**Vineyard spraying robot: product brief**

**Who and why**
- Growers who feed their soil with liquid cultures of microorganisms. Walking the rows with a knapsack is slow, and a tractor packs the ground.
- They need a small electric ground robot that drives along the alleys by itself and sprays the soil.
- A start-up will sell it. Growers must have the first units this season, so no part may wait for long tooling, and repairs must be possible in the field with hand tools.

**Volume**
- 60 a year.

**Work**
- 60 kg of liquid on top of the sprayer's own weight; at least 40 L a fill.
- At least 2.5 L/min at 3 bar, through standard ISO 10625 nozzle tips.
- Wets a 2 m alley up to the foot of the vines on both sides.
- Travels at 2 m/s or more, and works 2 hours on a charge.
- Climbs, and stands with its power off, on a 20% slope.
- The battery can be changed with the tank full.

**Size and mass**
- Body at most 750 mm wide, 1,150 mm long and 950 mm high.
- At most 1.65 m wide with the spraying gear out; turns round inside the 2 m alley.
- At least 80 mm of ground clearance, standing fully laden.
- At most 110 kg empty.

**Loads and surroundings**
- Rain, mud, stones and spilt culture.
- Vines and canes push with up to 100 N on whatever sticks out, in either direction.

**Electrical and safety**
- 48 V, drawing at most 2.2 kW.
- Sees the row and people ahead.
- Emergency stop to ISO 13850, by hand at the robot and from a distance.

**Maker**
- A farm-machinery workshop with sheet-metal, machining, welding and assembly, and the trade's usual outside suppliers of castings, mouldings, forgings, extrusions, gears, rubber, printed parts, coatings and electronics.

# The design

## What a full tank asks of four wheels

I size at the brief's limits: 110 kg empty plus 60 kg of liquid is 170 kg, or 1,668 N, so 417 N a wheel.

- **Climbing 20% on soft soil** (rolling resistance 0.1): (0.196 + 0.1) × 1,668 = 494 N, or 15.4 Nm a wheel at a 125 mm radius.
- **Turning on the spot** (grip 0.8): 0.8 × 417 × wheelbase / track × 0.125 m.
- **Hitting a stone:** three times the static load, 1,250 N on one wheel.
- **A vine at the boom's tip:** 100 N.

## Turning round in a 2 m alley

| Choice | Taken | Alternative | Why it loses |
|---|---|---|---|
| Ground contact | four 250 × 115 mm tyres | two tracks | rollers and tensioners collect mud, and the long contact tears grass in every turn |
| Steering | sides driven at different speeds | all wheels steered 25° | radius 223 / tan 25° = 478 mm; with the boom's ends 745 mm out and 515 mm back the circle is 2.7 m |
| Wheelbase | 446 mm, track 485 mm | 700 mm | a turn takes 60 Nm a wheel, against 38 Nm |
| Drive | hub motor geared 5 to 1 | the same motor, direct | 5.9 Nm doesn't climb |
| Battery access | drawer from the side | from above | the full tank stands there |

Turning about its middle, the robot sweeps 1.81 m, measured at the boom's ends. The short wheelbase costs stability: I estimate that it tips at 5.3 m/s² with a full tank, so the drives ramp the speed at 2.5 m/s².

## Torque inside the wheel

A frameless motor gives 5.9 Nm rated and 12 Nm peak. A sun of 24 teeth, three fixed-axis planets and a ring of 120 teeth make 5 to 1. After losses the wheel gets 28 Nm rated and 56 Nm peak, against 15.4 Nm to climb and 38 Nm for some seconds in a turn.

Each tooth contact on the sun carries 12 Nm / 15 mm / 3 = 267 N at peak. The steel ring is pressed into an aluminium shell that grows more than the ring when warm, so three dog-point screws also key it.

The axle is fixed in the arm. Where it leaves the clamp it is 22 mm thick with a 12 mm bore. The stone's 1,250 N acts 84.5 mm further out: 106 Nm / 953 mm³ = 111 MPa. Even tripled for the sharp step to 25 mm, that is 333 MPa, against a yield of about 700 MPa for hardened and tempered 42CrMo4.

A spring-applied brake in each hub, sprung for 3 Nm, gives 15 Nm at the wheel. Together they hold 480 N; the slope pulls with 327 N.

## Keeping all four on the ground

Each wheel has its own swing arm, pivoted 40 mm from the middle and carried between two 8 mm bulkheads. From 3° down to 8° up, the tyre travels 39 mm before the bump rubber touches. The 98 N/mm spring acts 82 mm from the pivot and the tyre 202.5 mm, so the wheel feels 16 N/mm. Going from two-thirds full to the limit lowers the robot by about 5 mm.

## A battery meant to leave under a full tank

The tyres leave 196 mm between them at axle height. The battery is 176 mm wide and slides out to the right on two runners, with its door, from a blind-mate dock. Four screws free the side cover and four free the door. The door is 192 mm wide at axle height, so as drawn it passes the tyres with 2 mm a side.

The electronics sit in a sealed tray above the hull, under a formed hood. Four posts carry the deck through the hood. Their feet are screwed to the inner bulkheads, so the tank's sway doesn't bend the tray's 3 mm floor.

## Tank and boom

The tank holds about 50 L. Its belly drops between the two rails, which lowers the liquid and keeps the tank from sliding off. The pump stands in a well in its top.

Four 110° tips stand 437 and 731 mm from the middle and 407 mm above the soil. Each fan is 2 × 407 × tan 55° = 1,160 mm wide, so the spray reaches 1.3 m out on each side and meets in the middle. They take 4 × 0.8 = 3.2 L/min at 3 bar; the pump gives 4.5 L/min, and a regulator returns the rest to the tank.

Each wing hangs on a sprung joint that should fold at about 20 N. If it jammed, 100 N at the tip would put 67 Nm on the 16 × 3 mm tube at its clamp: 196 MPa, against a yield of about 275 MPa.

## Processes for 60 a year

Only tank and hood need forming tools of their own.

| Pieces | Material | Process | What it asks of the shape |
|---|---|---|---|
| Hull, tray, covers, door, bulkheads | aluminium 5052-H32, 2 to 8 mm | laser, bend; hull welded | inside radii of 3 to 4 mm, corner reliefs |
| Deck | aluminium 6061-T6, 6 mm | laser, tap | flat |
| Light bracket | steel S235, 5 mm | laser, bend | radius equal to thickness |
| Swing arms | aluminium 6061-T6 | mill | 9 mm corners in the window |
| Hub shells, hub covers, rims | aluminium 6061-T6 | turn | seats grouped by chucking |
| Axles, ring gears | steel 42CrMo4 | turn; mill or gear-shape | ring teeth open at both ends |
| Suns, planets | steel 16MnCr5 | hob, case-harden, grind | room for the hob to run out |
| Rotor hubs | steel C45 | turn | seats in one chucking |
| Rails, crossbar | aluminium 6063-T6 | saw | constant section |
| Tank | HDPE | rotational moulding | even 4 mm wall, large radii |
| Hood | ASA | vacuum forming | 12° draft |
| Nozzle bodies, filler cap | acetal | turn | round, with milled flats or dishes |
| Camera pod | PA12 | powder printing | none |

Bought: motors, brakes, bearings, seals, tyres, dampers, battery, drives, computer, scanner, pump, valves, break-back joints and fittings.

## Wires, hoses and stopping

Each wheel's wires leave through the hollow axle, rise through the arm's window with slack, and enter the tray through a gland. The main leads are 16 mm². The drives may draw 4 × 7.5 A and the 12 V converter 3.7 A: 33.7 A, or 1.62 kW at 48 V.

Two stop buttons and a radio stop open a safety relay. It cuts drive torque, contactor and pump, and drops the brakes.

## Building and mending it

Each hub, arm and damper is built on the bench. These corners go between the bulkheads, and the outer bulkhead closes them in. Then come dock, tray, noses, wheels, battery, side covers and hood, then the deck with rails and boom, and last the tank with its straps. With the side cover off, a wheel comes off with six screws. To reach a drive, tank, deck and hood must come off, which is slow.

## Check against the brief

The model that follows doesn't have the second scanner and the tank's baffles yet; both must be added before it is released.

| Target | Verdict |
|---|---|
| 60 kg of liquid, 40 L | met: about 50 L, which weighs 60 kg at 1.2 kg/L |
| 2.5 L/min at 3 bar, ISO 10625 tips | met: 3.2 L/min |
| 2 m alley wetted | met for reach; evenness to be tested |
| 2 m/s | met on the level: 191 rpm is 2.5 m/s; down a 20% slope the controller must keep it to 1 m/s, a limit that isn't in the model yet and that the buyer must still be asked about |
| 2 hours | to be tested; on the level at 2 m/s, 334 W of rolling / 0.75 + 178 W for the 12 V side + 11 W for the second scanner = 634 W, or 2.3 hours from 1,440 Wh |
| 20% slope, driving and parked | met on torque; grip to be tested |
| Battery change with a full tank | not shown: with only 2 mm a side, mud on the tyres must come off first, and their tolerance and bulge under load may take up the rest; battery, hatch and door must become narrower, or the wheelbase longer |
| Body 750 × 1,150 × 950 mm | met: 668 × 1,025 × 830 mm |
| 1.65 m with the boom out | met: 1.49 m |
| Turn inside 2 m | met at 1.81 m if it turns about its middle; to be tested |
| 80 mm clearance | met standing, about 95 mm; about 72 mm where the bump rubbers touch, and less as they squeeze |
| 110 kg empty | not shown yet: estimated at 90 to 100 kg, without the second scanner and the baffles; the pieces' masses must be summed, and the first unit weighed |
| 100 N from vines | the boom's tube holds it; the joint's fold, which ends 35° forward and 75° back, to be tested |
| 48 V, 2.2 kW | met: each drive is set to 7.5 A, so that even if the pump starts with all drives at their limit, and the battery at the charger's 58 V, it is 4 × 7.5 × 58 + 2 × 178 + 11 = 2,107 W; at 10.5 A each it would be about 2.4 kW at 48 V already. The cost is slower hard pulls at speed |
| Sees ahead | to be tested; missed behind and to the right, where the robot also turns and backs |
| ISO 13850 stop | to be tested, once the performance level of its circuit is worked out |
| Rain, mud, stones, spilt culture | to be tested; arms and bushes must also be worked out for the stone's 1,250 N, and the bare aluminium rails for the cultures' acidity |
| First units this season | depends on the tank and hood tools; to be confirmed |
| Field repair with hand tools | met for wheels and boom, and for the battery, at worst with the right wheels off; missed inside a hub, where bearings and ring gear are pressed in; the spares list must therefore have built-up corners, each a hub with its arm and damper, to be swapped whole with the outer bulkhead off, though their plugs lie under tank, deck and hood |

Weak spots, of which I accept only the last:
- In an emergency stop 5 Nm brakes would pull with 800 / 1,668 = 0.48 of the weight, and the robot tips at about 0.54. On soft soil rolling resistance adds 0.1, so a hard stop could tip it. The brakes are therefore sprung for 3 Nm each: 4 × 3 × 5 / 0.125 = 480 N still holds the slope, and with the soil's 0.1 pulls with only 0.39. This still needs a test with a full tank, downhill. Stops are longer, so down a 20% slope the controller must keep the robot to 1 m/s: on hard ground it then stops in 170 × 1² / 2 / (480 − 327) = 0.6 m, against 2.2 m from 2 m/s.
- The scanner sees 270° from the front left corner, so the quarter behind and to the right is blind, and missed. Someone there can be struck as the robot turns or backs, so the rear right corner needs a scanner too, which costs 10 W, or 11 W at the battery. Still to be worked out are a seat under the deck that clears the tie of the front stop's lead, a lead through the hood, a fused supply on the IO board, and a computer with a second network port. Boom, nozzles and spray stand in its view to the rear: what it sees past them must be tested.
- The tank has no baffles, which I count as missed. Liquid that surges forward in a stop helps to tip the robot, so the tank's tool must fold the side walls inward as baffles, and make up the volume that they take. Still to be worked out are folds that clear the side panels, straps and dip tube, and how much higher the tank must be for them.
- The heavy hub motors are unsprung.

design.py (build123d, millimetres) builds the pieces and their assembly, and ends with product, the parts list, where each made piece names the folder of its shop programs. Its other words: bodies: what moves as one, the first standing still; joins: how the copies of a body hold; joints: a tree, each at 0 in the pose drawn; stops: copies that meet at the end of a range; loops: pins that close a linkage; couples: gears, screws, belts and cables; rolls: how it runs on the floor; springs: their two ends; order: each copy with the way it comes from, and how far; show: about six seconds of the product at work; along: threaded on before the wire is fixed; carries: the load of its use; yearly: how many are made in a year; spec: the ratings, loads, sizes and flows of such a product; drives: what moves each axis; tools: tool points with their payload; harnesses: wires and cables with their ends, holds and runs, cut to length. Part 1 of 4:

FILE: design.py
"""Vineyard spraying robot: a skid-steered carrier on four geared hub motors, with a tank and boom on its deck.
x is to the robot's left, y rearward, z up."""
import functools
import math

from build123d import *


X, Y, Z = Vector(1, 0, 0), Vector(0, 1, 0), Vector(0, 0, 1)
BOTH = (1, -1)
ON_FLOOR = (Align.CENTER, Align.CENTER, Align.MIN)
PITCH = {3: 0.5, 4: 0.7, 5: 0.8, 6: 1.0, 8: 1.25}
CLEAR = {3: 3.4, 4: 4.5, 5: 5.5, 6: 6.6, 8: 9}
CLINCH_HOLE = {3: 4.2, 4: 5.4, 5: 6.4}

# Running gear. The side covers lap the tyres and the nose stands between them: the wheels don't steer.
WHEELBASE, TRACK = 446, 485
TYRE_D, TYRE_W, RIM_D = 250, 115, 194
TYRE_BORE = 188  # stretched by 3% on to its rim, between bead and flange
AXLE_Z = TYRE_D / 2
GROOVES, GROOVE_W, GROOVE_DEEP, GROOVE_ANGLE = 36, 7, 8, 35

# Deck
DECK_W, DECK_L, DECK_T, DECK_R, DECK_TOP = 630, 664, 6, 45, 475
DECK_Z = DECK_TOP - DECK_T
DECK_EDGE = 0.5  # rim and tie slots are chamfered on both faces
POSTS = [(sx * 88, sy * 154) for sy in BOTH for sx in BOTH]
POST_D, POST_UNDER, POST_FLATS_L, POST_SPIGOT_L = 25, 3, 12, 2.5  # a post's spanner flats are 3 under its diameter
FOOT_T, FOOT_R, FOOT_PITCH, FOOT_HEEL, FOOT_SPIGOT = 8, 6, 32, (8, -10), 16  # the plate under each post

# Hood
HOOD_RIM, HOOD_SEAT, HOOD_ROOF, HOOD_SHEET, HOOD_WALL = 335, 346, 402, 4, 3.3
HOOD_PLAN = [(255, -305), (255, -162), (200, -70), (200, 70), (255, 162), (255, 325)]
HOOD_CORNER, HOOD_DRAFT = 26, 12
DOME_W, DOME_L, DOME_R, DOME_DRAFT = 280, 410, 60, 20
HOOD_SCREWS = [(s * x, y) for x, y in ((150, -243), (175, -110), (175, 70), (175, 250)) for s in BOTH] + [(0, -243), (0, 300)]
SCANNER_SOCKET = (-135, -205)

# Side covers: x along the robot, y up, the inner face on z = 0
COVER_X, COVER_T, COVER_R = 322, 2, 4
COVER_FACE = [(175, 102), (249, 195), (264, 270), (256, 280), (200, 280), (200, 264), (196, 264), (196, 268)]
COVER_FACETS = [(30, 25, 196), (43, 84, 170), (12, 56, 150)]  # bend, width, half length at the far edge
COVER_LIP = 12
COVER_SLASHES = [(-95, 164, 68), (-50, 170, 54), (-2, 175, 42)]  # middle and length
SLASH_W, SLASH_ANGLE = 10, -50
VENT_SLANT = -1.5
COVER_VENTS = [(-118, 40, 38, 30), (-50, 24, 38, 30), (-2, 12, 38, 30), (42, 118, 38, 12), (15, 118, 56, 12)]  # from x, length, from y, width
COVER_POSTS = [(s * x, z) for x, z in ((60, 128), (76, 230)) for s in BOTH]
COVER_WEEP = (-112, 126)
EDGING_OUT = [(176, 100), (251, 194), (269, 280)]
EDGING_IN = [(251, 284), (234, 202), (167, 118)]
EDGING_T, EDGING_ROUND = 10, 4
EDGING_SCREWS = [(s * x, z) for x, z in ((20, 109), (171, 109), (242, 198), (257, 266)) for s in BOTH]

# Nose: x across, y up, the inner face on z = 0
NOSE_HALF, NOSE_LOW, NOSE_HIGH, NOSE_POST = 163, 146, 234, 32
NOSE_TOP_BEND, NOSE_TOP_L, CHIN_BEND, CHIN_L, CHIN_HALF = 74, 62, 25, 48, 141
FASCIA_LOW, FASCIA_T = 152, 4
NOSE_SCREWS = [(s * x, z) for x, z in ((110, 220), (110, 168)) for s in BOTH]
LAMP_W, LAMP_H, LAMP_DEEP, LAMP_Z = 252, 22, 23, 196
LAMP_SINK, LAMP_T, LAMP_HOLE = 4, 7, 12
LAMP_BACK = COVER_T + FASCIA_T + LAMP_DEEP - LAMP_SINK
LAMP_SCREWS = [(s * 80, 0) for s in BOTH]
POD_W, POD_L, POD_H, POD_AT = 104, 28, 26, 28
CAMERA_W, CAMERA_L, CAMERA_H, CAMERA_Z = 40, 12, 15, 15

# Scanner and work light
SCANNER_AT, SCANNER_D, SCANNER_Z = (255, -268), 104, 368
SCANNER_BASE, SCANNER_WINDOW, SCANNER_H = 29, 44, 98
LIGHT_AT, LIGHT_W, LIGHT_H, LIGHT_DEEP = (-180, -307, 330), 145, 30, 16

# Sprayer frame: slot 8 profiles
RAIL, RAIL_X, RAIL_FRONT, RAIL_REAR = 40, 125, -427, 463
RAIL_TOP = DECK_TOP + RAIL
CROSSBAR_HALF, END_CAP_T = 329, 3
CORE_D, PEG_TIGHT, PEG_L, PEG_DIAMOND = 6.8, 0.04, 10, (5, 9)  # the profiles' core bores, and the caps' pegs in them
BOOM_Y, BOOM_Z, BOOM_D, BOOM_WALL = RAIL_REAR + RAIL, DECK_TOP - 15, 16, 3
NOZZLES = (437, 731)

# Tank
TANK_WALL, TANK_EDGE = 4, 20
TANK_HALF, TANK_HALF_TOP, TANK_SHOULDER, TANK_CROWN = 168, 160, 793, 814
TANK_FRONT, TANK_REAR, TANK_SHELF = -357, 230, 745
TANK_STEP, TANK_STEP_Z, TANK_WELL = 19, 700, -32
BELLY_W, BELLY_L, BELLY_Y, BELLY_Z = 196, 524, (TANK_FRONT + TANK_REAR) / 2, 484
HUMP_W, HUMP_L, HUMP_Y, HUMP_TOP = 226, 86, 160, 828
PANEL_Y, PANEL_Z, PANEL_L, PANEL_H, PANEL_DEEP = -52, 634, 410, 76, 6
FILLER_Y, FILLER_D, FILLER_HOLE, FILLER_SEAT, FILLER_TOP, CAP_D = -158, 104, 90, 802, 814, 120
STRAP_Y, STRAP_W, STRAP_T = (-303, 175), 25, 1.5
STRAP_PLATE_H, STRAP_SEAM = 22, RAIL_TOP + 60
PUMP_AT, PUMP_D, PUMP_PORT = Vector(15, 44, TANK_SHELF + 44), 56, 40
PUMP_FEET = [(x, s * 36) for x in (42, 90) for s in BOTH]
SUCTION_AT = Vector(-70, PUMP_AT.Y - PUMP_PORT, TANK_SHELF)
DIMPLES, DIMPLE_D, DIMPLE_DEEP = [(-146, 552), (83, 552)], 8, 3
SUMP_W, SUMP_FRONT, SUMP_Z = 48, 150, DECK_TOP + 1.5
DRAIN_AT, DRAIN_D, DRAIN_BORE, DRAIN_L = Vector(0, 206, BELLY_Z + 11), 25, 14, 80  # its bore reaches down to the belly's floor
DRAIN_CRADLE = (0, 255)
BOOM_CLAMP_X, TILT_COLLAR_X, VALVE_REACH = 50, -70, 48
BREAK_FROM, BREAK_TO, BREAK_D = 78, 208, 26  # the sprung joint of each wing
BREAK_WIRE, BREAK_GRIP, BREAK_SWING = 5, 25, (-35, 75)

# Stop stations: one beside the tank's front, one on the crossbar. Their heads face up, 638 and 678 mm above the ground.
STOP_W, STOP_H, STAND_H, STAND_FOOT, STAND_R = 68, 53, 80, 26, 8
STOP_SCREWS, STAND_SCREWS = [(s * 24, 0) for s in BOTH], [(s * 20, 70) for s in BOTH]
STANDS = [Pos(-250, -190, DECK_TOP + STAND_H), Location((-170, BOOM_Y - RAIL / 2 + STAND_SCREWS[0][1], RAIL_TOP + STAND_H), 180)]

# Hull and electronics tray
HULL_HALF, HULL_Z, HULL_H, WALL, WALL_R = 160, 100, 160, 3, 3
TRAY_Z, TRAY_TOP, TRAY_FRONT, TRAY_REAR, TRAY_LIP = HULL_Z + HULL_H, HOOD_SEAT - 2, -228, 285, 24
FLOOR_Z = TRAY_Z + WALL
TRAY_SCREWS = [(s * 142, y) for y in (-115, 0, 115) for s in BOTH]
GASKET_T, GASKET_GAP, GASKET_SPACER_D = 3, HOOD_SEAT - TRAY_TOP, 10  # the screws of hood and door clamp spacers in the foam: it gives a third
SQUEEZE = 0.6  # of a grommet, across its hole and across what it seals on

# The battery is a drawer: it slides out to the right, between the tyres, with its door
BATTERY_W, BATTERY_H, BATTERY_FROM, BATTERY_TO, BATTERY_Z = 176, 126, -155, 144, HULL_Z + HULL_H / 2
BATTERY_SCREWS = [(sy * 45, BATTERY_Z + sz * 25) for sz in BOTH for sy in BOTH]
HATCH = (BATTERY_W + 4, BATTERY_H + 4, 6)
DOOR, DOOR_T, DOOR_X = [(96, 106), (96, 164), (112, 198), (112, 254)], 4, -HULL_HALF - GASKET_GAP
DOOR_SCREWS = [(s * 102, z) for z in (207, 240) for s in BOTH]
RUNNER_T, RUNNER_Y, RUNNER_TOP, RUNNER_TABS, RUNNER_TAB_L = 5, 45, BATTERY_Z - BATTERY_H / 2 + 5, (-90, 90), 20
DOCK_Y, DOCK_H, DOCK_NOSE = (-60, 135), 44, (16, 70, 24)
DOCK_SCREWS = [(y, BATTERY_Z) for y in (-48, 70)]

# Suspension: the arm's sizes are from its pivot
PIVOT_X, PIVOT_D, SWING = 40, 16, (-3, 8)  # the arms lie level with the tank two thirds full
ARM_L, ARM_W, ARM_R, ARM_CLAMP, ARM_SLIT = 118, 60, 18, 26, 4
ARM_WINDOW, ARM_WINDOW_W, ARM_WINDOW_R = (26, 82), 44, 9
ARM_EYE, ARM_LUG = (98, 38), 12
ARM_SCREWS = [(91, -18), (109, -18)]
SET_SCREW_X, BUSH_D = 100, 18
SHOCK_L, SHOCK_ANGLE, EYE_W, EYE_BORE, FORK_W = 120, 30, 16, 12, 16.2
SPRING_D, SPRING_WIRE, SPRING_COILS, SPRING_FROM, SPRING_L, SPRING_FREE = 41, 6.5, 4.5, 24, 70, 76  # 98 N/mm
BULKHEAD_T, BAY_IN, BAY_OUT = 8, 171, WHEELBASE / 2 + ARM_W / 2 + 1.2
TIE_BAR_AT, OUTER_BULKHEAD_HALF = (134, 218), 149
NOSE_Y = BAY_OUT + BULKHEAD_T + NOSE_POST
SHOCK_TOP = (PIVOT_X + ARM_EYE[0] - SHOCK_L * math.cos(math.radians(SHOCK_ANGLE)),
             AXLE_Z + ARM_EYE[1] + SHOCK_L * math.sin(math.radians(SHOCK_ANGLE)))

# Hub motor: z runs outward from the inner cover's face. A turned piece is its outside and its bore, each as (diameter, to z)
HUB_X, HUB_D, HUB_PCD = 181, 182, 172  # the inner cover's screws clear hull and nose with the damper fully closed
MODULE, SUN_TEETH, PLANET_TEETH, BACKLASH = 1.25, 24, 48, 0.15
RING_TEETH, ORBIT = SUN_TEETH + 2 * PLANET_TEETH, MODULE * (SUN_TEETH + PLANET_TEETH) / 2
GEAR_FROM, GEAR_TO, CARRIER_Z, CARRIER_T, HEX = 69, 81, 83, 8, 14
# The outboard bearing locates the wheel both ways: the hub cap clamps it on the cover's shoulder. The inboard one floats 0.5 off its shoulder.
OUTBOARD_Z, CAP_Z, CAP_FLANGE = 95, 110, 4
AXLE_END, AXLE_SHOULDER, BUNG_L = PIVOT_X + ARM_WINDOW[1] - HUB_X, PIVOT_X + ARM_L - HUB_X, 10  # the shank fills the arm's clamp
AXLE = [AXLE_END, (22, AXLE_SHOULDER), (25, 4.5), (30, 18), (20, 40), (17, 90.5), (12, 103), (10.4, 105), (12, 112)], [(12, 16), (0, 112)]
AXLE_FLAT, AXLE_SLOT, AXLE_KEY = (PIVOT_X + SET_SCREW_X - HUB_X, 14, 10), (11, 12, 10), (24, 10, 6)  # middle, length, and height or width
KEY_FLOOR, KEYWAY_TO = 6.5, 12.8  # DIN 6885, 6 x 6
STATOR_CARRIER = [14.6, (102, 21), (95.94, 43)], [(76, 18), (20.02, 30), (86, 43)]
SUN = [55, (26.06, GEAR_FROM - 1), (MODULE * (SUN_TEETH + 2), GEAR_TO + 1)], [(20.6, GEAR_TO + 1)]
ROTOR_HUB = [40, (37.96, 55), (58, 58), (35, GEAR_FROM - 1)], [(29.98, 54), (26, GEAR_FROM - 1)]
HUB_FLATS, HUB_FLATS_TO = 35, 48
ROTOR_DISC = [49, (138.94, 53), (146, 55)], [(38, 55)]
PLANET = [GEAR_FROM, (MODULE * (PLANET_TEETH + 2), GEAR_TO)], [(21.985, 78.5), (19, GEAR_TO)]
PLANET_PIN = [68.5, (8, 70.75), (6, 71.5), (8, 78.5), (12, CARRIER_Z), (8.03, CARRIER_Z + CARRIER_T)], (), 0.3
RING = [GEAR_FROM, (161.08, GEAR_TO)], [(MODULE * (RING_TEETH - 1.6), GEAR_TO)]  # straight-knurled
LOCK_D, LOCK_L, DOG_D, DOG_L, DOG_IN = 6, 12, 4, 3, 1.4  # three set screws, ISO 4028: their dog points key the ring in the shell, cold or warm
# The partition, its lip seal and the rotor's sealed bearings keep the gears' grease from the brake.
PARTITION = [61.5, (50, 65), (160.94, GEAR_FROM)], [(38, 63), (42, 67.5), (154, GEAR_FROM)], 0.3
ROTOR_SEAL = [63, (42, 67)], [(35, 65), (39.5, 67)], 0.3
# The shell is waisted between its tapped ends, and keeps its full wall round the ring gear.
SHELL = [4, (HUB_D, 20), (165, 63), (HUB_D, 93)], [(162, 10.5), (157, 65), (161, GEAR_TO + 1), (162, 93)]
INNER_COVER = ([-17, (58, 0), (HUB_D, 4), (161.92, 5.7), (159, 8.4), (161.92, 10)],
               [(28, -15.5), (40, -8), (46.985, 4), (137, 9), (146.1, 10)])
ENCODER_RING = [9, (146, 10.5)], [(139, 10.5)], 0  # on the cover, away from the rotor's magnets
OUTER_COVER = [87, (161.92, 88.6), (159, 91.3), (161.92, 93), (HUB_D, 97), (56, CAP_Z)], [(152, 92.5), (27, OUTBOARD_Z), (31.985, CAP_Z)]
HUB_CAP = [OUTBOARD_Z + 10, (31.9, 106.5), (29.5, 108.6), (31.9, CAP_Z), (56, CAP_Z + CAP_FLANGE), (34, 116)], [(26, 113), (0, 116)]
# The rim's seat is straight-knurled, so that it drives and brakes a wet tyre too
RIM = [4, (RIM_D + 5, 7), (RIM_D, 116), (RIM_D + 8, 119)], [(187, 93), (HUB_D + 0.1, 97), (162, 102), (187, 119)]
SLEEVE = [54, (20, CARRIER_Z)], [(17.1, CARRIER_Z)], 0.3
BEARING_SPACER = [CARRIER_Z + CARRIER_T, (18, OUTBOARD_Z)], [(12.2, OUTBOARD_Z)], 0.3
SENSOR_Z, SENSOR_IN, SENSOR_OUT, SENSOR_SPAN, SENSOR_PLUG, BOARD_T = 13, 38, 76.5, 76, 60, 1.6

# Bought units on the tray's floor: width, length, height, and each socket's place and mouth
DRIVE = (56, 104, 28), {"motor": (0, 40, 12, 6), "feedback": (0, 22, 13.5, 7.5), "supply": (0, -2, 13.6, 6.2), "can a": (0, -24, 14.5, 5), "can b": (0, -40, 14.5, 5)}
COMPUTER = (76, 110, 34), {"supply": (22, -36, 7.5, 4.5), "can": (22, -12, 8.5, 5), "lan": (14, 40, 12, 8.5), "camera": (-24, 14, 7, 5), "imu": (-26, -38, 7, 5), "aerial": (6, -38, 6.4, 6.4)}
CONVERTER = (74, 74, 32), {"in": (-22, 14, 11, 6), "out": (18, -20, 14.5, 10)}
SAFETY_RELAY = (70, 50, 24), {"supply": (20, -12, 18.5, 10), "loop": (-4, -6, 10.5, 7.5), "aerial": (-26, -14, 6.4, 6.4)}
CONTACTOR = (44, 44, 40), {"coil": (0, -15, 8, 6.5)}
IMU = (26, 30, 12), {"data": (0, 0, 7, 5)}
DRIVES_AT = [Location((sx * 100, sy * 72, FLOOR_Z), 90 - 90 * sy) for sy in (-1, 1) for sx in BOTH]
COMPUTER_AT, CONTACTOR_AT, IMU_AT = (Location((x, y, FLOOR_Z), 90) for x, y in ((0, -128), (28, 112), (122, -196)))
CONVERTER_AT, SAFETY_RELAY_AT = (Pos(s * 115, y, FLOOR_Z) for s, y in zip(BOTH, (221, 216)))
UNITS = [*((DRIVE, at) for at in DRIVES_AT), (COMPUTER, COMPUTER_AT), (CONVERTER, CONVERTER_AT), (SAFETY_RELAY, SAFETY_RELAY_AT),
         (CONTACTOR, CONTACTOR_AT), (IMU, IMU_AT)]
UNIT_SCREWS = [tuple((at * Pos(0, s * (size[1] / 2 + 5))).position)[:2] for (size, _), at in UNITS for s in BOTH]
SHROUD, STUD_GAP = 3, 24
FUSE_BOARD, FUSE_BOARD_Y, IO_BOARD, IO_BOARD_Y, BOARD_Z = (120, 84), 28, (136, 68), -52, TRAY_Z + 10
FUSE_WINDOW, FUSE_WINDOW_Y = (96, 70, 8), FUSE_BOARD_Y + 6  # the blade fuses hang through it, and are changed from the battery's bay

# Places on the tray's floor and end walls
WHEEL_GLANDS = [(sx * 60, sy * 186) for sy in (-1, 1) for sx in BOTH]  # M20: a motor comes out with its plugs on
LAMP_GLANDS = [(0, -186), (0, 186)]  # M12
PANEL_HIGH, STOPS_X, RESET_X, AERIALS_X, PAYLOAD_X, CHARGE_X, RELEASE_X = 302, (-112, -82), -48, (44, -138), 78, 108, 136
PANEL_M16, CAPPED = (*STOPS_X, RESET_X, PAYLOAD_X, CHARGE_X, RELEASE_X), {"Charge": CHARGE_X, "Release": RELEASE_X}
POWER_GROMMET, CHARGE_GROMMET = (-38, 148), (113, 145)
BARS_Y, BAR_Z, BAR_SCREW_Z, BAR_W, BAR_PITCH = (-133, 18, 133), 332, 316, 16, 14  # the harnesses are tied to these
LIGHT_GLAND, CAMERA_GROMMET = (-66, 310), (0, 278)
LIGHT_WEB_X, LIGHT_FIX_Z, LIGHT_FOOT_X, LIGHT_HEAD_X, BRACKET_T = -152, 321, (-127, -103), (-172, -205), 5


def circle(r, count, start=0, z=None):
    """Points spaced evenly round the origin."""
    turns = [math.radians(start + 360 * k / count) for k in range(count)]
    return [(r * math.cos(a), r * math.sin(a), *(() if z is None else (z,))) for a in turns]


def symmetric(half):
    """A closed outline from its half at +x."""
    return [*half, *((-x, y) for x, y in reversed(half))]


def contour(outside, inside=(), edge=0.5):
    """Half section (r, z) of a turned piece, its outer corners chamfered. outside: the first z, then each (diameter, to z); inside: only such pairs, for the bore."""
    start, *outside = outside
    sides = []
    for steps in (outside, inside or [(0, outside[-1][1])]):
        ends = [start, *(z for _, z in steps)]
        sides.append([(d / 2, z) for (d, _), *span in zip(steps, ends, ends[1:]) for z in span])
    corners, points = sides[0] + sides[1][::-1], []
    for a, b, c in zip(corners[-1:] + corners, corners, corners[1:] + corners[:1]):
        if edge and b[0] and (b[0] - a[0]) * (c[1] - b[1]) > (b[1] - a[1]) * (c[0] - b[0]):
            cut = min(edge, 0.4 * math.dist(a, b), 0.4 * math.dist(b, c))
            points += [tuple(q + (p - q) * cut / math.dist(end, b) for p, q in zip(end, b)) for end in (a, c)]
        else:
            points.append(b)
    return points


def section(*sizes):
    """The sketch that a turned piece is revolved from."""
    with BuildSketch(Plane.XZ) as sketch:
        Polygon(*contour(*sizes), align=None)
    return sketch.sketch


def make_turned(*sizes):
    """A plain turned piece: spacer, bush, ring or seal."""
    with BuildPart() as piece:
        revolve(section(*sizes), Axis.Z)
    return piece.part


def plain(d, depth, places, along, **more):
    return [dict(at=tuple(p), along=tuple(along), d=d, depth=depth, **more) for p in places]


def reamed(d, depth, places, along):
    return plain(d - 0.3, depth, places, along, ream=d)


def tapped(size, length, places, along):
    """Tapped holes, drilled three pitches deeper than their thread."""
    return plain(size - PITCH[size], length + 3 * PITCH[size], places, along, tap=size, tap_depth=length)


def drill(holes):
    """Cuts the listed holes, with their drill points, into the piece that is being built."""
    cutters = []
    for hole in holes:
        r, deep = hole.get("ream", hole["d"]) / 2, hole["depth"]
        mouth = [(r, 0)]
        if "tap" in hole:
            mouth = [(hole["tap"] / 2, 0), (hole["tap"] / 2, hole["tap_depth"]), (r, hole["tap_depth"])]
        if "countersink" in hole:
            mouth = [(hole["countersink"] / 2, 0), (r, hole["countersink"] / 2 - r)]
        side = Wire.make_polygon([(x, 0, z) for x, z in [(0, 0), *mouth, (r, deep), (0, deep + 0.6 * r)]])
        cutters.append(Plane(hole["at"], z_dir=hole["along"]).location * Solid.revolve(Face(side), 360, Axis.Z))
    add(cutters, mode=Mode.SUBTRACT)


def pierce(d, places):
    """Round holes in the sketch that is being drawn."""
    with Locations(*places):
        Circle(d / 2, mode=Mode.SUBTRACT)


def fold(plane, a, b, angle, t, r):
    """Adds a bend along the edge a-b of the sheet on plane, and gives the plane of the next face, which lies to the left of a-b."""
    a, b = plane.from_local_coords(a), plane.from_local_coords(b)
    edge = Plane((a + b) / 2, x_dir=b - a, z_dir=plane.z_dir)
    axis = Axis(edge.origin + edge.z_dir * (t + r if angle > 0 else -r), edge.x_dir * math.copysign(1, angle))
    add(Solid.revolve(Face(Wire.make_polygon([a, b, b + edge.z_dir * t, a + edge.z_dir * t])), abs(angle), axis))
    turn = Axis((0, 0, 0), axis.direction)
    return Plane(axis.position + (edge.origin - axis.position).rotate(turn, abs(angle)), x_dir=edge.x_dir, z_dir=edge.z_dir.rotate(turn, abs(angle)))


def flange(plane, a, b, angle, length, t, r):
    """Adds a bend and a plain flange, and gives the flange's plane."""
    face = fold(plane, a, b, angle, t, r)
    with BuildSketch(face) as sketch:
        Rectangle(math.dist(a, b), length, align=(Align.CENTER, Align.MIN))
    extrude(sketch.sketch, t)
    return face


# ---------------------------------------------------------------- covers


@functools.cache
def hood_form(wall):
    """The hood as a solid: its inner face, or with wall its outer face."""
    with BuildPart() as form:
        with BuildSketch(Plane.XY.offset(HOOD_RIM)) as plan:
            Polygon(*symmetric(HOOD_PLAN), align=None)
            fillet(plan.vertices(), HOOD_CORNER)
            if wall < HOOD_WALL:
                offset(amount=(wall - HOOD_WALL) / math.cos(math.radians(HOOD_DRAFT)))
        extrude(amount=HOOD_SEAT + wall - HOOD_RIM, taper=HOOD_DRAFT)
        fillet(form.edges().group_by(Axis.Z)[-1], 4 + wall)
        grow = wall * math.tan(math.radians(45 - DOME_DRAFT / 2))
        with BuildSketch(Plane.XY.offset(HOOD_SEAT + wall)):
            RectangleRounded(DOME_W + 2 * grow, DOME_L + 2 * grow, DOME_R + grow)
        extrude(amount=HOOD_ROOF - HOOD_SEAT, taper=DOME_DRAFT)
        fillet(form.edges().group_by(Axis.Z)[-1], 10 + wall)
        fillet(form.faces().filter_by(Plane.XY).sort_by(Axis.Z)[1].inner_wires()[0].edges(), 10 - wall)
    return form.part


HOOD_HOLES = [(POST_D + 5, POSTS), (CLEAR[6], HOOD_SCREWS), (16.5, [SCANNER_SOCKET])]


def make_hood():
    with BuildPart() as hood:
        add(hood_form(HOOD_WALL))
        add(hood_form(0), mode=Mode.SUBTRACT)
        for d, places in HOOD_HOLES:
            with Locations(*places):
                Cylinder(d / 2, DECK_Z, align=ON_FLOOR, mode=Mode.SUBTRACT)
    return hood.part


def make_side_cover_left():
    with BuildPart() as cover:
        with BuildSketch() as face:
            Polygon(*symmetric(COVER_FACE), align=None)
            fillet([v for v in face.vertices() if (round(abs(v.X)), round(v.Y)) in COVER_FACE[:5]], 5)
            for x, z, length in COVER_SLASHES:
                with Locations((x, z)):
                    SlotOverall(length, SLASH_W, rotation=SLASH_ANGLE, mode=Mode.SUBTRACT)
            pierce(CLEAR[5], [*COVER_POSTS, COVER_WEEP])
            pierce(CLEAR[4], EDGING_SCREWS)
        extrude(amount=COVER_T)
        plane, (half, reach) = Plane.XY, COVER_FACE[-1]
        for k, (angle, width, far) in enumerate(COVER_FACETS):
            plane = fold(plane, (-half, reach), (half, reach), -angle, COVER_T, COVER_R)
            with BuildSketch(plane):
                Polygon(*symmetric([(half, 0), (far, width)]), align=None)
                for x, length, y, wide in COVER_VENTS if k == 1 else ():
                    lean = VENT_SLANT * wide
                    Polygon((x, y), (x + length, y), (x + length + lean, y + wide), (x + lean, y + wide), align=None, mode=Mode.SUBTRACT)
            extrude(amount=COVER_T)
            if k == 1:  # lips over the tyres
                a, b = [(half + (far - half) * f, width * f) for f in (0.1, 0.9)]
                flange(plane, b, a, -90, COVER_LIP, COVER_T, COVER_R)
                flange(plane, (-a[0], a[1]), (-b[0], b[1]), -90, COVER_LIP, COVER_T, COVER_R)
            half, reach = far, width
    return cover.part


def make_side_cover_right():
    with BuildPart() as cover:
        add(make_side_cover_left())
        mirror(about=Plane.YZ, mode=Mode.REPLACE)
    return cover.part


EDGING_HOLES = plain(2.6, 8, [(*p, 0) for p in EDGING_SCREWS], Z)


def make_edging():
    """The plastic rubbing strip on the side cover's rim."""
    with BuildPart() as edging:
        with BuildSketch() as plan:
            Polygon(*symmetric(EDGING_OUT + EDGING_IN), align=None)
            fillet(plan.vertices(), 7)
        extrude(amount=EDGING_T)
        fillet(edging.edges().group_by(Axis.Z)[-1], EDGING_ROUND)
        drill(EDGING_HOLES)
    return edging.part


POD_SCREWS = [(s * 34, 0) for s in BOTH]
NOSE_TOP = Pos(0, NOSE_HIGH, -COVER_R) * Rot(-NOSE_TOP_BEND, 0, 0) * Pos(0, 0, COVER_R + COVER_T)


def make_nose():
    with BuildPart() as nose:
        with BuildSketch():
            Polygon(*symmetric([(NOSE_HALF, NOSE_LOW), (NOSE_HALF, NOSE_HIGH)]), align=None)
            pierce(CLEAR[5], NOSE_SCREWS)
            pierce(CLEAR[4], [(x, LAMP_Z) for x, _ in LAMP_SCREWS])
            pierce(LAMP_HOLE, [(0, LAMP_Z)])
        extrude(amount=COVER_T)
        with BuildSketch(fold(Plane.XY, (-NOSE_HALF, NOSE_HIGH), (NOSE_HALF, NOSE_HIGH), -NOSE_TOP_BEND, COVER_T, COVER_R)):
            Polygon(*symmetric([(NOSE_HALF, 0), (NOSE_HALF, NOSE_TOP_L - 12), (NOSE_HALF - 8, NOSE_TOP_L)]), align=None)
            pierce(CLEAR[3], [(x, POD_AT) for x, _ in POD_SCREWS])
        extrude(amount=COVER_T)
        with BuildSketch(fold(Plane.XY, (NOSE_HALF, NOSE_LOW), (-NOSE_HALF, NOSE_LOW), -CHIN_BEND, COVER_T, COVER_R)) as chin:
            Polygon(*symmetric([(NOSE_HALF, 0), (CHIN_HALF, CHIN_L)]), align=None)
            fillet(chin.vertices().group_by(Axis.Y)[-1], 12)
        extrude(amount=COVER_T)
    return nose.part


def make_fascia():
    with BuildPart() as fascia:
        with BuildSketch() as plan:
            Polygon(*symmetric([(NOSE_HALF - 30, FASCIA_LOW), (NOSE_HALF, FASCIA_LOW + 22), (NOSE_HALF, NOSE_HIGH)]), align=None)
            fillet(plan.vertices(), 4)
            pierce(CLEAR[5], NOSE_SCREWS)
            pierce(CLEAR[4], [(x, LAMP_Z) for x, _ in LAMP_SCREWS])
            pierce(LAMP_HOLE, [(0, LAMP_Z)])
        extrude(amount=FASCIA_T)
    return fascia.part


def make_lamp_housing():
    with BuildPart() as housing:
        with BuildSketch():
            RectangleRounded(LAMP_W + 5, LAMP_H + 5, 7)
            pierce(CLEAR[4], LAMP_SCREWS)
            pierce(LAMP_HOLE, [(0, 0)])
        extrude(amount=LAMP_DEEP)
        with BuildSketch(Plane.XY.offset(LAMP_DEEP)):
            RectangleRounded(LAMP_W + 0.4, LAMP_H + 0.4, 5)
        extrude(amount=-LAMP_SINK, mode=Mode.SUBTRACT)
    return housing.part


def make_lamp():
    with BuildPart() as lamp:
        with BuildSketch():
            RectangleRounded(LAMP_W, LAMP_H, 5)
        extrude(amount=LAMP_T)
        with Locations(*LAMP_SCREWS):
            Cylinder(2, 6, align=ON_FLOOR, mode=Mode.SUBTRACT)
    return lamp.part


POD_FOOT = Plane.XY.rotated((90 - NOSE_TOP_BEND, 0, 0))


def make_camera_pod():
    """Stands level on the nose's sloping top; the camera slides in from behind."""
    with BuildPart() as pod:
        with BuildSketch(Plane.XZ) as front:
            Polygon(*symmetric([(POD_W / 2 + 4, -8), (POD_W / 2 - 18, POD_H)]), align=None)
            fillet(front.vertices().group_by(Axis.Y)[-1], 12)
        extrude(amount=POD_L / 2, both=True)
        fillet(pod.faces().sort_by(Axis.Y)[0].edges(), 1.5)
        split(bisect_by=POD_FOOT)
        with BuildSketch(Plane.XZ.offset(POD_L / 2 - 2)):
            with Locations((0, CAMERA_Z)):
                Rectangle(CAMERA_W + 0.4, CAMERA_H + 0.4)
        extrude(amount=-POD_L, mode=Mode.SUBTRACT)
        with BuildSketch(Plane.XZ):
            with Locations((0, CAMERA_Z)):
                RectangleRounded(CAMERA_W - 6, CAMERA_H - 4, 4)
        extrude(amount=POD_L, mode=Mode.SUBTRACT)
        with Locations(POD_FOOT), Locations(*POD_SCREWS):
            Cylinder(2, 7.5, align=ON_FLOOR, mode=Mode.SUBTRACT)
    return pod.part


def make_camera():
    with BuildPart() as camera:
        Box(CAMERA_W, CAMERA_L, CAMERA_H, align=(Align.CENTER, Align.MIN, Align.CENTER))
        with Locations(Plane.XZ), GridLocations(20, 0, 2, 1):
            Cylinder(4.5, 1.5, align=ON_FLOOR)
    return camera.part


def make_tyre():
    """A low cushion tyre with chevron grooves; z is across it."""
    r, half, seat = TYRE_D / 2, TYRE_W / 2, TYRE_BORE / 2
    trail, wide = (half + 2) * math.tan(math.radians(GROOVE_ANGLE)), GROOVE_W / math.cos(math.radians(GROOVE_ANGLE))
    with BuildPart() as groove:
        for z, turn, floor in ((-half - 2, trail, r - GROOVE_DEEP - 9), (0, 0, r - GROOVE_DEEP + 2), (half + 2, trail, r - GROOVE_DEEP - 9)):
            with BuildSketch(Plane.XY.offset(z).rotated((0, 0, math.degrees(turn / r)))):
                with Locations((floor, 0)):
                    Rectangle(25, wide, align=(Align.MIN, Align.CENTER))
        loft(ruled=True)
    with BuildPart() as tyre:
        with BuildSketch(Plane.XZ) as casing:
            with BuildLine():
                Polyline((r - 8, -half), (RIM_D / 2 + 4, 3 - half), (seat, 3 - half), (seat, half - 3), (RIM_D / 2 + 4, half - 3), (r - 8, half))
                ThreePointArc((r - 8, half), (r, 0), (r - 8, -half))
            make_face()
            fillet(casing.vertices().group_by(Axis.X)[-1], 9)
        revolve(axis=Axis.Z)
        with PolarLocations(0, GROOVES, 180 / GROOVES):
            add(groove.part, mode=Mode.SUBTRACT)
    return tyre.part


# ---------------------------------------------------------------- tank


def tank_side(z):
    """Half the tank's width at height z."""
    return TANK_HALF + (TANK_HALF_TOP - TANK_HALF) * (z - RAIL_TOP) / (TANK_SHOULDER - RAIL_TOP)


def tank_wall(s, y, z):
    """The plane of the tank's left or right side, with its origin at y and z."""
    return Plane((s * tank_side(z), y, z), x_dir=Y, z_dir=(s * (TANK_SHOULDER - RAIL_TOP), 0, TANK_HALF - TANK_HALF_TOP))


def creases(part):
    """The edges at which two faces meet at an angle."""
    sides = {}
    for face in part.faces():
        for edge in face.edges():
            sides.setdefault(edge, []).append(face.normal_at(edge @ 0.5))
    return [edge for edge, (a, *b) in sides.items() if b and a.dot(b[0]) < 0.99]


@functools.cache
def tank_form(w):
    """The tank as a solid: its outer face, or with w its inner face."""
    with BuildPart() as hump:
        with BuildSketch(Plane.XZ.offset(-HUMP_Y)):
            with BuildLine():
                shoulder = (HUMP_W / 2 - 8, HUMP_TOP - 16)
                Polyline(shoulder, (HUMP_W / 2 + 6, TANK_SHELF - 45), (-HUMP_W / 2 - 6, TANK_SHELF - 45), (-shoulder[0], shoulder[1]))
                ThreePointArc(shoulder, (0, HUMP_TOP), (-shoulder[0], shoulder[1]))
            make_face()
            if w:
                offset(amount=-w)
        extrude(amount=HUMP_L / 2 - w, both=True)
        fillet(hump.edges(), 15 - w)
    with BuildPart() as belly:
        with Locations((0, BELLY_Y, BELLY_Z + w)):
            Box(BELLY_W - 2 * w, BELLY_L - 2 * w, 60, align=ON_FLOOR)
        fillet(belly.edges(), 15 - w)
    with BuildPart() as sump:
        with Locations((0, (SUMP_FRONT + DRAIN_AT.Y) / 2, SUMP_Z + w)):
            Box(SUMP_W - 2 * w, DRAIN_AT.Y - SUMP_FRONT - 2 * w, 60, align=ON_FLOOR)
        fillet(sump.edges(), 6 - w)
    with BuildPart() as tank:
        with BuildSketch(Plane.YZ) as side:
            step = [(TANK_FRONT + TANK_STEP, TANK_STEP_Z + 16), (TANK_FRONT, TANK_STEP_Z)]
            Polygon((TANK_FRONT, RAIL_TOP), (TANK_REAR, RAIL_TOP), (TANK_REAR, TANK_SHELF), (TANK_WELL, TANK_SHELF),
                    (TANK_WELL - 20, TANK_CROWN + 60), (TANK_FRONT + TANK_STEP, TANK_CROWN + 60), *step, align=None)
            fillet([v for v in side.vertices() if (round(v.X), round(v.Y)) in (*step, (TANK_WELL, TANK_SHELF))], TANK_EDGE + 4)
            if w:
                offset(amount=-w)
        extrude(amount=TANK_HALF + 20, both=True)
        with BuildSketch(Plane.XZ):
            with BuildLine():
                Polyline((TANK_HALF_TOP, TANK_SHOULDER), (tank_side(BELLY_Z), BELLY_Z), (-tank_side(BELLY_Z), BELLY_Z),
                         (-TANK_HALF_TOP, TANK_SHOULDER))
                ThreePointArc((TANK_HALF_TOP, TANK_SHOULDER), (0, TANK_CROWN), (-TANK_HALF_TOP, TANK_SHOULDER))
            make_face()
            if w:
                offset(amount=-w)
        extrude(amount=500, both=True, mode=Mode.INTERSECT)
        fillet(creases(tank.part), TANK_EDGE - w)
        add([hump.part, belly.part])
        grow = w * math.tan(math.radians(15))
        for s in BOTH:  # a sunk panel stiffens each side, over two dimples
            with BuildSketch(tank_wall(s, PANEL_Y, PANEL_Z).offset(-PANEL_DEEP - w)):
                RectangleRounded(PANEL_L + 2 * grow, PANEL_H + 2 * grow, 12 + grow)
            extrude(amount=PANEL_DEEP + 2, taper=-60, mode=Mode.SUBTRACT)
            with Locations(*(tank_wall(s, *at).offset(-DIMPLE_DEEP - w) for at in DIMPLES)):
                floor = DIMPLE_D / 2 + grow
                Cone(floor, floor + 2 * DIMPLE_DEEP * math.tan(math.radians(60)), 2 * DIMPLE_DEEP, align=ON_FLOOR, mode=Mode.SUBTRACT)
        with Locations((0, FILLER_Y, FILLER_SEAT - w)):  # the filler stands in a dish
            Cone(CAP_D / 2 + 2 + w / 3, CAP_D / 2 + 30 + w / 3, 20, align=ON_FLOOR, mode=Mode.SUBTRACT)
        fillet(creases(tank.part), 3.5 + w)
        add(sump.part)
        fillet(creases(tank.part), 2.5 + w)
    return tank.part


PUMP_NUTS = [Vector(PUMP_AT.X + x, PUMP_AT.Y + y, TANK_SHELF) for x, y in PUMP_FEET]
TANK_HOLES = [*plain(FILLER_HOLE, 6, [(0, FILLER_Y, FILLER_SEAT)], -Z), *plain(6, 6, PUMP_NUTS, -Z), *plain(22, 6, [SUCTION_AT], -Z),
              *plain(DRAIN_BORE + 4, 6, [DRAIN_AT], -Y)]


def make_tank():
    with BuildPart() as tank:
        add(tank_form(0))
        add(tank_form(TANK_WALL), mode=Mode.SUBTRACT)
        drill(TANK_HOLES)
    return tank.part


NECK_TOP = -1.6  # the cap's 2 mm gasket is squeezed to this
FILLER_NECK = ([FILLER_SEAT - TANK_WALL - FILLER_TOP, (FILLER_HOLE - 0.2, FILLER_SEAT - FILLER_TOP), (FILLER_D - 4, -9.5), (FILLER_D, NECK_TOP)],
               [(FILLER_HOLE - 6, NECK_TOP)])
CAP_GASKET = [NECK_TOP, (FILLER_D, NECK_TOP + 2)], [(FILLER_HOLE, NECK_TOP + 2)], 0
FILLER_PITCH, CAP_T, CAP_DISH, CAP_GRIP, CAP_DISH_DEEP = 1.5, 6, 98, 14, 4
FILLER_CAP = [-11, (CAP_D, CAP_T)], [(FILLER_D, -2.5), (FILLER_D + 1, 0), (0, CAP_T)], 1
CAP_VENT = plain(2, CAP_T + 1, [(0, 0, CAP_T)], -Z)


def make_filler_cap():
    with BuildPart() as cap:
        revolve(section(*FILLER_CAP), Axis.Z)
        with BuildSketch(Plane.XY.offset(CAP_T)) as dishes:  # two finger dishes leave a grip between them
            Circle(CAP_DISH / 2)
            Rectangle(CAP_D, CAP_GRIP, mode=Mode.SUBTRACT)
            fillet(dishes.vertices(), 7)
        extrude(amount=-CAP_DISH_DEEP, mode=Mode.SUBTRACT)
        drill(CAP_VENT)
    return cap.part


def make_strap(over_hump):
    """Webbing from rail to rail, taut over the tank; each end goes round its plate and is sewn back on itself."""
    foot, middle = RAIL_X + RAIL / 2, DECK_TOP + RAIL / 2
    bends = [((tank_side(526), 526), TANK_EDGE)]
    bends += [((tank_side(732), 732), TANK_EDGE), ((102, 813), 15)] if over_hump else [((TANK_HALF_TOP, TANK_SHOULDER), TANK_EDGE)]
    half = [(foot, DECK_TOP), (foot, RAIL_TOP - 8), *(p for p, _ in bends)]
    with BuildPart() as strap:
        with BuildSketch(Plane.XZ) as girth:
            with BuildLine():
                Polyline(*symmetric(half[::-1]))
                ThreePointArc(half[-1], (0, HUMP_TOP if over_hump else TANK_CROWN), (-half[-1][0], half[-1][1]))
            make_face()
            for (x, z), r in bends:
                fillet([v for v in girth.vertices() if math.dist((abs(v.X), v.Y), (x, z)) < 0.01], r)
            inner = girth.sketch_local
            with BuildSketch(mode=Mode.PRIVATE) as seams:
                offset(inner, 2 * STRAP_T)
                Rectangle(DECK_W, 2 * STRAP_SEAM, mode=Mode.INTERSECT)
            offset(amount=STRAP_T)
            add(seams.sketch)
            with Locations(*((s * (foot + STRAP_T + WALL / 2), middle) for s in BOTH)):
                with Locations((0, STRAP_T)):
                    RectangleRounded(WALL + 2 * STRAP_T, STRAP_PLATE_H + 4 * STRAP_T, STRAP_T)
                Rectangle(WALL, STRAP_PLATE_H, mode=Mode.SUBTRACT)
            add(inner, mode=Mode.SUBTRACT)
        extrude(amount=STRAP_W / 2, both=True)
        split(bisect_by=Plane.XY.offset(middle - STRAP_PLATE_H / 2 - STRAP_T))
        with Locations(Plane((0, 0, middle), z_dir=X)):
            Cylinder(CLEAR[6] / 2, DECK_W, mode=Mode.SUBTRACT)
    return strap.part


def make_buckle():
    with BuildPart() as buckle:
        with BuildSketch():
            RectangleRounded(STRAP_W + 9, 44, 4)
        extrude(amount=9)
        with Locations((0, 6, 9)):
            Box(STRAP_W, 24, 8, rotation=(12, 0, 0))
    return buckle.part


def make_strap_plate():
    with BuildPart() as plate:
        with BuildSketch():
            RectangleRounded(STRAP_W + 5, STRAP_PLATE_H, 3)
            pierce(CLEAR[6], [(0, 0)])
        extrude(amount=WALL)
    return plate.part


# ---------------------------------------------------------------- pump and boom

HOSE_D, HOSE_BORE, WATER_D = 14, 9, 6
BARB_D, BARB_L = HOSE_BORE + 0.08, 20  # the ridges of a bought barb stand 0.5 higher and bite into its hose
FITTING_D, FITTING_HALF, FEED_HALF, FITTING_STOP, FITTING_PORT = 24, 70, 36, 16, 24
G18, G14, G12 = 9.73, 13.16, 20.96  # pipe threads G 1/8, G 1/4 and G 1/2, sealed with PTFE tape
TIP_SEAT = -19
TIP_Z = TIP_SEAT - 1.2  # on a 1.5 mm gasket, squeezed by a fifth
TIP_GASKET = [TIP_Z, (15, TIP_Z + 1.5)], [(WATER_D + 1, TIP_Z + 1.5)], 0
NOZZLE_BODY = [TIP_SEAT, (18, -8), (15.5, -5), (22, 0), (11, 2.5), (G14, 10)], [(WATER_D, 10)]
NOZZLE_CAP = [TIP_SEAT - 6, (25, -8)], [(12.5, TIP_Z - 2), (18.6, TIP_SEAT + 1), (18, -8)]
NOZZLE_FLATS = 19
DRIP_STOP = [TIP_Z + 1.5, (10, TIP_SEAT + 12)], [(WATER_D, TIP_SEAT + 12)]  # a check valve behind each tip, drawn open
NOZZLE_HOLES = plain(10.2, 12, [(0, 0, TIP_SEAT)], Z)
BOOM_TUBES = {"centre": (FITTING_STOP, BREAK_FROM + BREAK_GRIP), "inner": (BREAK_TO - BREAK_GRIP, NOZZLES[0] - FITTING_STOP),
              "outer": (NOZZLES[0] + FITTING_STOP, NOZZLES[1] - FITTING_STOP)}  # from x, to x
VALVE_PLUG, VALVE_TEE, COCK_PLUG, COCK_REACH, TEE_HALF, PIPE_THREAD = 16, 24, 26, 36, 26, 12
DRAIN_PIPE = [-TANK_WALL, (DRAIN_BORE + 3.8, 0), (DRAIN_D, DRAIN_L - 16), (18, DRAIN_L - 12.5), (G12, DRAIN_L)], [(DRAIN_BORE, DRAIN_L)]
REGULATOR_PORTS, REGULATOR_REACH = 24, 20
DIP_TUBE_D, DIP_TUBE_L = 12, 215
CLAMP_L, CLAMP_W, CLAMP_GAP = 56, 24, 1
HOLDER_Y, HOLDER_REACH, HOLDER_T = 404, 16, 1


def make_pump_head():
    """The diaphragm head with its two elbow barbs, the foot plate and the motor's end cap; x is the motor's axis."""
    drop = PUMP_AT.Z - TANK_SHELF - 1
    with BuildPart() as head:
        with BuildSketch(Plane.YZ.offset(-14)):
            RectangleRounded(PUMP_D + 2, PUMP_D + 2, 18)
        extrude(amount=34)
        with BuildSketch(Plane.YZ.offset(72)):
            Circle(PUMP_D / 2 + 1)
        extrude(amount=28)
        fillet(head.edges().sort_by(Axis.X)[-1], 6)
        with BuildSketch(Plane.XY.offset(8 - drop)):
            with Locations((54, 0)):
                Rectangle(84, 36)
        extrude(amount=drop - 8 - PUMP_D / 2)
        with BuildSketch(Plane.XY.offset(8 - drop)):
            with Locations(*{(x, 0) for x, _ in PUMP_FEET}):
                SlotCenterToCenter(2 * PUMP_FEET[0][1], 14, rotation=90)
        extrude(amount=3)
        with Locations(*((x, y, -drop) for x, y in PUMP_FEET)):
            Cylinder(7, 8, align=ON_FLOOR)
            Cylinder(CLEAR[4] / 2, 11, align=ON_FLOOR, mode=Mode.SUBTRACT)
        with Locations(Plane.YZ):  # the motor's seats, and the switch's port
            add(make_turned([18, (PUMP_D, 74)], (), 0), mode=Mode.SUBTRACT)
            add(make_turned([-14, (G14, -7)], (), 0), mode=Mode.SUBTRACT)
        for d, across, mode in ((BARB_D, (8, 2 * PUMP_PORT + 14), Mode.ADD), (WATER_D, (4, 2 * PUMP_PORT + 8), Mode.SUBTRACT)):
            Cylinder(*across, rotation=(90, 0, 0), mode=mode)
            with Locations(*(Plane((0, s * PUMP_PORT, 0), z_dir=X * s) for s in BOTH)):
                Cylinder(d / 2, 8 + BARB_L, align=ON_FLOOR, mode=mode)
    return head.part


def make_pressure_switch():
    with BuildPart() as switch:
        with BuildSketch(Plane.YZ.offset(-14)):
            RectangleRounded(36, 46, 9)
        extrude(amount=-30)
        fillet(switch.edges().group_by(Axis.X)[0], 5)
        with Locations(Plane.YZ.offset(-14)):
            Cylinder(G14 / 2, 6, align=ON_FLOOR)
    return switch.part


def make_suction_elbow():
    rise = PUMP_AT.Z - TANK_SHELF
    with BuildPart() as elbow:
        revolve(section([-28, (BARB_D, -10), (14, 2), (20, 6), (16, rise + 8)]), Axis.Z)
        with Locations(Plane((0, 0, rise), z_dir=X)):
            Cylinder(BARB_D / 2, 8 + BARB_L, align=ON_FLOOR)
            Cylinder(WATER_D / 2, 8 + BARB_L, align=ON_FLOOR, mode=Mode.SUBTRACT)
        with Locations((0, 0, -28)):
            Cylinder(WATER_D / 2 + 0.25, rise + 32, align=ON_FLOOR, mode=Mode.SUBTRACT)
    return elbow.part


def make_fitting(half, through=True):
    """A compression tee or end elbow for the boom tube, along x, with its threaded port downward."""
    with BuildPart() as fitting:
        with BuildSketch(Plane.YZ.offset(-half)):
            Circle(FITTING_D / 2)
        extrude(amount=half + (half if through else 14))
        chamfer(fitting.edges().filter_by(GeomType.CIRCLE), 2.5)
        with Locations((0, 0, -FITTING_PORT)):
            Cylinder(10, FITTING_PORT, align=ON_FLOOR)
            Cylinder(G14 / 2, 12, align=ON_FLOOR, mode=Mode.SUBTRACT)
            Cylinder(4, FITTING_PORT, align=ON_FLOOR, mode=Mode.SUBTRACT)
        for s in BOTH if through else (-1,):
            with Locations(Plane((s * FITTING_STOP, 0, 0), z_dir=X * s)):
                Cylinder(BOOM_D / 2, half, align=ON_FLOOR, mode=Mode.SUBTRACT)
                Cylinder(6, 2 * FITTING_STOP + 12, mode=Mode.SUBTRACT)
    return fitting.part


def make_break_back():
    """A close-wound spring round a hose, with a compression socket at each end. Its coils stay shut up to 3.7 Nm, four times
    the wing's weight; a post that meets the tip folds the wing with 20 N, and it springs back."""
    first, last, root = BREAK_FROM + BREAK_GRIP, BREAK_TO - BREAK_GRIP, BREAK_D / 2 - 1
    with BuildPart() as joint:
        with BuildSketch(Plane.XZ):
            with BuildLine():
                Polyline((root, first), (root, BREAK_FROM), (BOOM_D / 2, BREAK_FROM), (BOOM_D / 2, first), (HOSE_BORE / 2, first),
                         (HOSE_BORE / 2, last), (BOOM_D / 2, last), (BOOM_D / 2, BREAK_TO), (root, BREAK_TO), (root, last))
                for z in range(first, last, BREAK_WIRE):
                    ThreePointArc((root, z), (BREAK_D / 2, z + BREAK_WIRE / 2), (root, z + BREAK_WIRE))
            make_face()
        revolve(axis=Axis.Z)
    return joint.part


def make_boom_tube(which):
    length = BOOM_TUBES[which][1] - BOOM_TUBES[which][0]
    return make_turned([0, (BOOM_D, length)], [(BOOM_D - 2 * BOOM_WALL, length)], 0)


def make_dip_tube():
    return make_turned([0, (DIP_TUBE_D, DIP_TUBE_L)], [(HOSE_BORE, DIP_TUBE_L)], 0)

def make_hose(length):
    return make_turned([0, (HOSE_D, length)], [(HOSE_BORE, length)], 0)


def make_hose_clip():
    with BuildPart() as clip:
        Cylinder(HOSE_D / 2 + 0.6, 9)
        with Locations(Plane((HOSE_D / 2 + 4.2, 0, 0), z_dir=Y)):
            Cylinder(4, 11)
            Cylinder(3.2, 11, align=ON_FLOOR)
        Cylinder(HOSE_D / 2 - 0.04, 9, mode=Mode.SUBTRACT)
    return clip.part


def make_hose_holder():
    """A P-clip; x is along the hose, z along its screw."""
    with BuildPart() as holder:
        with BuildSketch(Plane.YZ):
            with Locations((-HOLDER_REACH, 0)):
                Rectangle(HOLDER_REACH + 8, 2 * HOLDER_T, align=Align.MIN)
                with Locations((0, HOSE_D / 2 + HOLDER_T)):
                    Circle(HOSE_D / 2 + HOLDER_T)
                    Circle(HOSE_D / 2, mode=Mode.SUBTRACT)
        extrude(amount=7.5, both=True)
        Hole(CLEAR[6] / 2)
    return holder.part


def make_nozzle_body():
    with BuildPart() as body:
        revolve(section(*NOZZLE_BODY), Axis.Z)
        with GridLocations(0, NOZZLE_FLATS + 10, 1, 2):
            Box(30, 10, 12, mode=Mode.SUBTRACT)
        drill(NOZZLE_HOLES)
    return body.part


def make_nozzle_tip():
    with BuildPart() as tip:
        revolve(section([-9, (12, -2), (15, 0)], [(1.2, -5), (WATER_D, 0)], 0.3), Axis.Z)
        with Locations((0, 0, -9)):
            Box(14, 1.6, 3, mode=Mode.SUBTRACT)
    return tip.part


def plug_seat(d, z):
    """Cuts the seat of a valve's plug at height z, and adds the lever's two stops."""
    half = d / 2 + 1
    revolve(section([z - half, (d + 0.1, z + half), (8.1, z + half + 5)], (), 0), Axis.Z, mode=Mode.SUBTRACT)
    with Locations((6.5, 9, z + half + 5), (-9, -6.5, z + half + 5)):
        Cylinder(1.5, 4, align=ON_FLOOR)


def make_valve_body():
    """An angle valve: z runs from its threaded outlet to its lever. Its inlet is a tee, with a barb for the pump and one for the regulator."""
    with BuildPart() as valve:
        revolve(section([-10, (G14, 0), (16, VALVE_REACH - 14), (26, VALVE_REACH + 14)], [(WATER_D, VALVE_REACH + 14)]), Axis.Z)
        inlet, tee = Plane((0, 0, VALVE_REACH), z_dir=Y), Plane((0, VALVE_TEE, VALVE_REACH), z_dir=X)
        with Locations(tee):
            Cylinder(8, 16)
        for neck, barb, mode in ((14, BARB_D, Mode.ADD), (WATER_D + 0.5, WATER_D, Mode.SUBTRACT)):
            with Locations(inlet):
                Cylinder(neck / 2, VALVE_TEE + 1, align=ON_FLOOR, mode=mode)
            with Locations(tee):
                Cylinder(barb / 2, 16 + 2 * BARB_L, mode=mode)
        plug_seat(VALVE_PLUG, VALVE_REACH)
    return valve.part


def make_valve_plug(d, bore):
    """Its side port and its lever point along y."""
    half = d / 2 + 0.95
    with BuildPart() as plug:
        revolve(section([-half, (d, half), (8, half + 5.5)], [(bore + 1, bore / 2 + 1), (0, half + 5.5)], 0), Axis.Z)
        with Locations(Plane((0, 0, 0), z_dir=Y)):
            Cylinder(bore / 2, d, align=ON_FLOOR, mode=Mode.SUBTRACT)
        with BuildSketch(Plane.XY.offset(half + 5.5)):
            SlotCenterPoint((0, d / 2 + 5), (0, d + 10), 10)
        extrude(amount=5)
    return plug.part


def make_cock_body():
    """An angle cock: its threaded inlet lies along y, and its spout points down, behind the deck."""
    with BuildPart() as cock:
        revolve(section([-45, (19, -18), (36, COCK_PLUG / 2 + 6)], [(DRAIN_BORE, COCK_PLUG / 2 + 6)]), Axis.Z)
        with Locations(Plane((0, COCK_REACH, 0), z_dir=-Y)):
            Cylinder(14, COCK_REACH - 8, align=ON_FLOOR)
            Cylinder(G12 / 2, PIPE_THREAD + 1, align=ON_FLOOR, mode=Mode.SUBTRACT)
            Cylinder(DRAIN_BORE / 2, COCK_REACH - 8, align=ON_FLOOR, mode=Mode.SUBTRACT)
        plug_seat(COCK_PLUG, 0)
    return cock.part


def make_drain_tee():
    """z runs from its female to its male end; the regulator's port stands along y."""
    with BuildPart() as tee:
        revolve(section([-TEE_HALF, (28, TEE_HALF), (G12, TEE_HALF + PIPE_THREAD)]), Axis.Z)
        with Locations(Plane((0, FITTING_PORT, 0), z_dir=-Y)):
            Cylinder(10, FITTING_PORT, align=ON_FLOOR)
            Cylinder(G14 / 2, PIPE_THREAD, align=ON_FLOOR, mode=Mode.SUBTRACT)
            Cylinder(4, FITTING_PORT, align=ON_FLOOR, mode=Mode.SUBTRACT)
        revolve(section([-TEE_HALF, (G12, PIPE_THREAD + 1 - TEE_HALF), (DRAIN_BORE, TEE_HALF + PIPE_THREAD)], (), 0), Axis.Z, mode=Mode.SUBTRACT)
    return tee.part


def make_regulator():
    """A relief valve, drawn shut: z runs from its threaded return to its knob. The barb lies along -x, the gauge's port along y."""
    with BuildPart() as regulator:
        revolve(section([-10, (G14, 0), (32, 44), (22, 56), (36, 74)], [(WATER_D, REGULATOR_PORTS - 8), (0, 74)], 1), Axis.Z)
        with Locations((0, 0, 56)), PolarLocations(20, 8):
            Cylinder(4, 18, align=ON_FLOOR, mode=Mode.SUBTRACT)
        barb, port = (Plane(out * REGULATOR_REACH + Z * REGULATOR_PORTS, z_dir=-out) for out in (-X, Y))
        with Locations(barb, port):
            Cylinder(8, 8, align=ON_FLOOR)
        with Locations(barb.offset(-BARB_L)):
            Cylinder(BARB_D / 2, BARB_L, align=ON_FLOOR)
            Cylinder(WATER_D / 2, BARB_L + REGULATOR_REACH + 4, align=ON_FLOOR, mode=Mode.SUBTRACT)
        with Locations(port):
            Cylinder(G18 / 2, 9, align=ON_FLOOR, mode=Mode.SUBTRACT)
            Cylinder(1.5, REGULATOR_REACH, align=ON_FLOOR, mode=Mode.SUBTRACT)
    return regulator.part


def make_drain_cradle():
    high = DRAIN_AT.Z - DECK_TOP
    with BuildPart() as cradle:
        with BuildSketch(Plane.XZ):
            Rectangle(DRAIN_D + 8, high + 6, align=(Align.CENTER, Align.MIN))
            with Locations((0, 2 * high)):
                SlotCenterToCenter(2 * high, DRAIN_D, rotation=90, mode=Mode.SUBTRACT)
        extrude(amount=8, both=True)
        with Locations((0, 0, high)):
            CounterBoreHole(CLEAR[5] / 2, 5.5, high - 4, high)
    return cradle.part


def make_tilt_collar():
    """Its long screw is the lever that aims the nozzles, and ends the tilt against the crossbar."""
    with BuildPart() as collar:
        with BuildSketch(Plane.YZ):
            Circle(14)
            Circle(BOOM_D / 2 + 0.02, mode=Mode.SUBTRACT)
        extrude(amount=6, both=True)
        with Locations(Plane.XZ):
            Cylinder(3, 15, align=ON_FLOOR, mode=Mode.SUBTRACT)
    return collar.part


def make_boom_clamp():
    """Half of a pipe clamp; z is along the boom, y away from it."""
    high = DECK_TOP - BOOM_Z
    with BuildPart() as clamp:
        with BuildSketch():
            with Locations((0, (high + CLAMP_GAP / 2) / 2)):
                Rectangle(CLAMP_L, high - CLAMP_GAP / 2)
            Circle(BOOM_D / 2, mode=Mode.SUBTRACT)
        extrude(amount=CLAMP_W)
        drill(CLAMP_HOLES)
    return clamp.part


CLAMP_HOLES = plain(CLEAR[6], 16, [(s * RAIL / 2, DECK_TOP - BOOM_Z, CLAMP_W / 2) for s in BOTH], -Y)

# ---------------------------------------------------------------- deck and sprayer frame

SLOT_LIP = 4.3
T_SLOT = symmetric([(5.3, -12.2), (10, -7.5), (10, -SLOT_LIP), (4.1, -SLOT_LIP), (4.1, 1)])  # slot 8
RAIL_SCREWS = [(s * RAIL_X, y) for s in BOTH for y in (-280, 0, 280)]
ANGLE_T, ANGLE_HOLE = 6, 24
SCANNER_FRAME = Location((*SCANNER_AT, SCANNER_Z), 45)
SEAT_T, SEAT_REACH, SEAT_WEB, SEAT_TAB = 4, 54, 56, 34
SCANNER_SCREWS = circle(36, 3, 30)
SEAT_SCREWS = [(s * 16, 20) for s in BOTH]
SEAT_ON_DECK = [tuple((SCANNER_FRAME * Pos(x, SEAT_REACH + 2 * 5 + SEAT_T + y)).position)[:2] for x, y in SEAT_SCREWS]
LEAD_TIES = [(PAYLOAD_X, DECK_L / 2 - 20), (-185, DECK_L / 2 - 20), (-215, 180), (-240, 52), (-250, -62)]  # two slots for each tie
TIE_SLOT, TIE_SLOT_PITCH = (7, 10, 2.5), 13  # width, length and corner radius
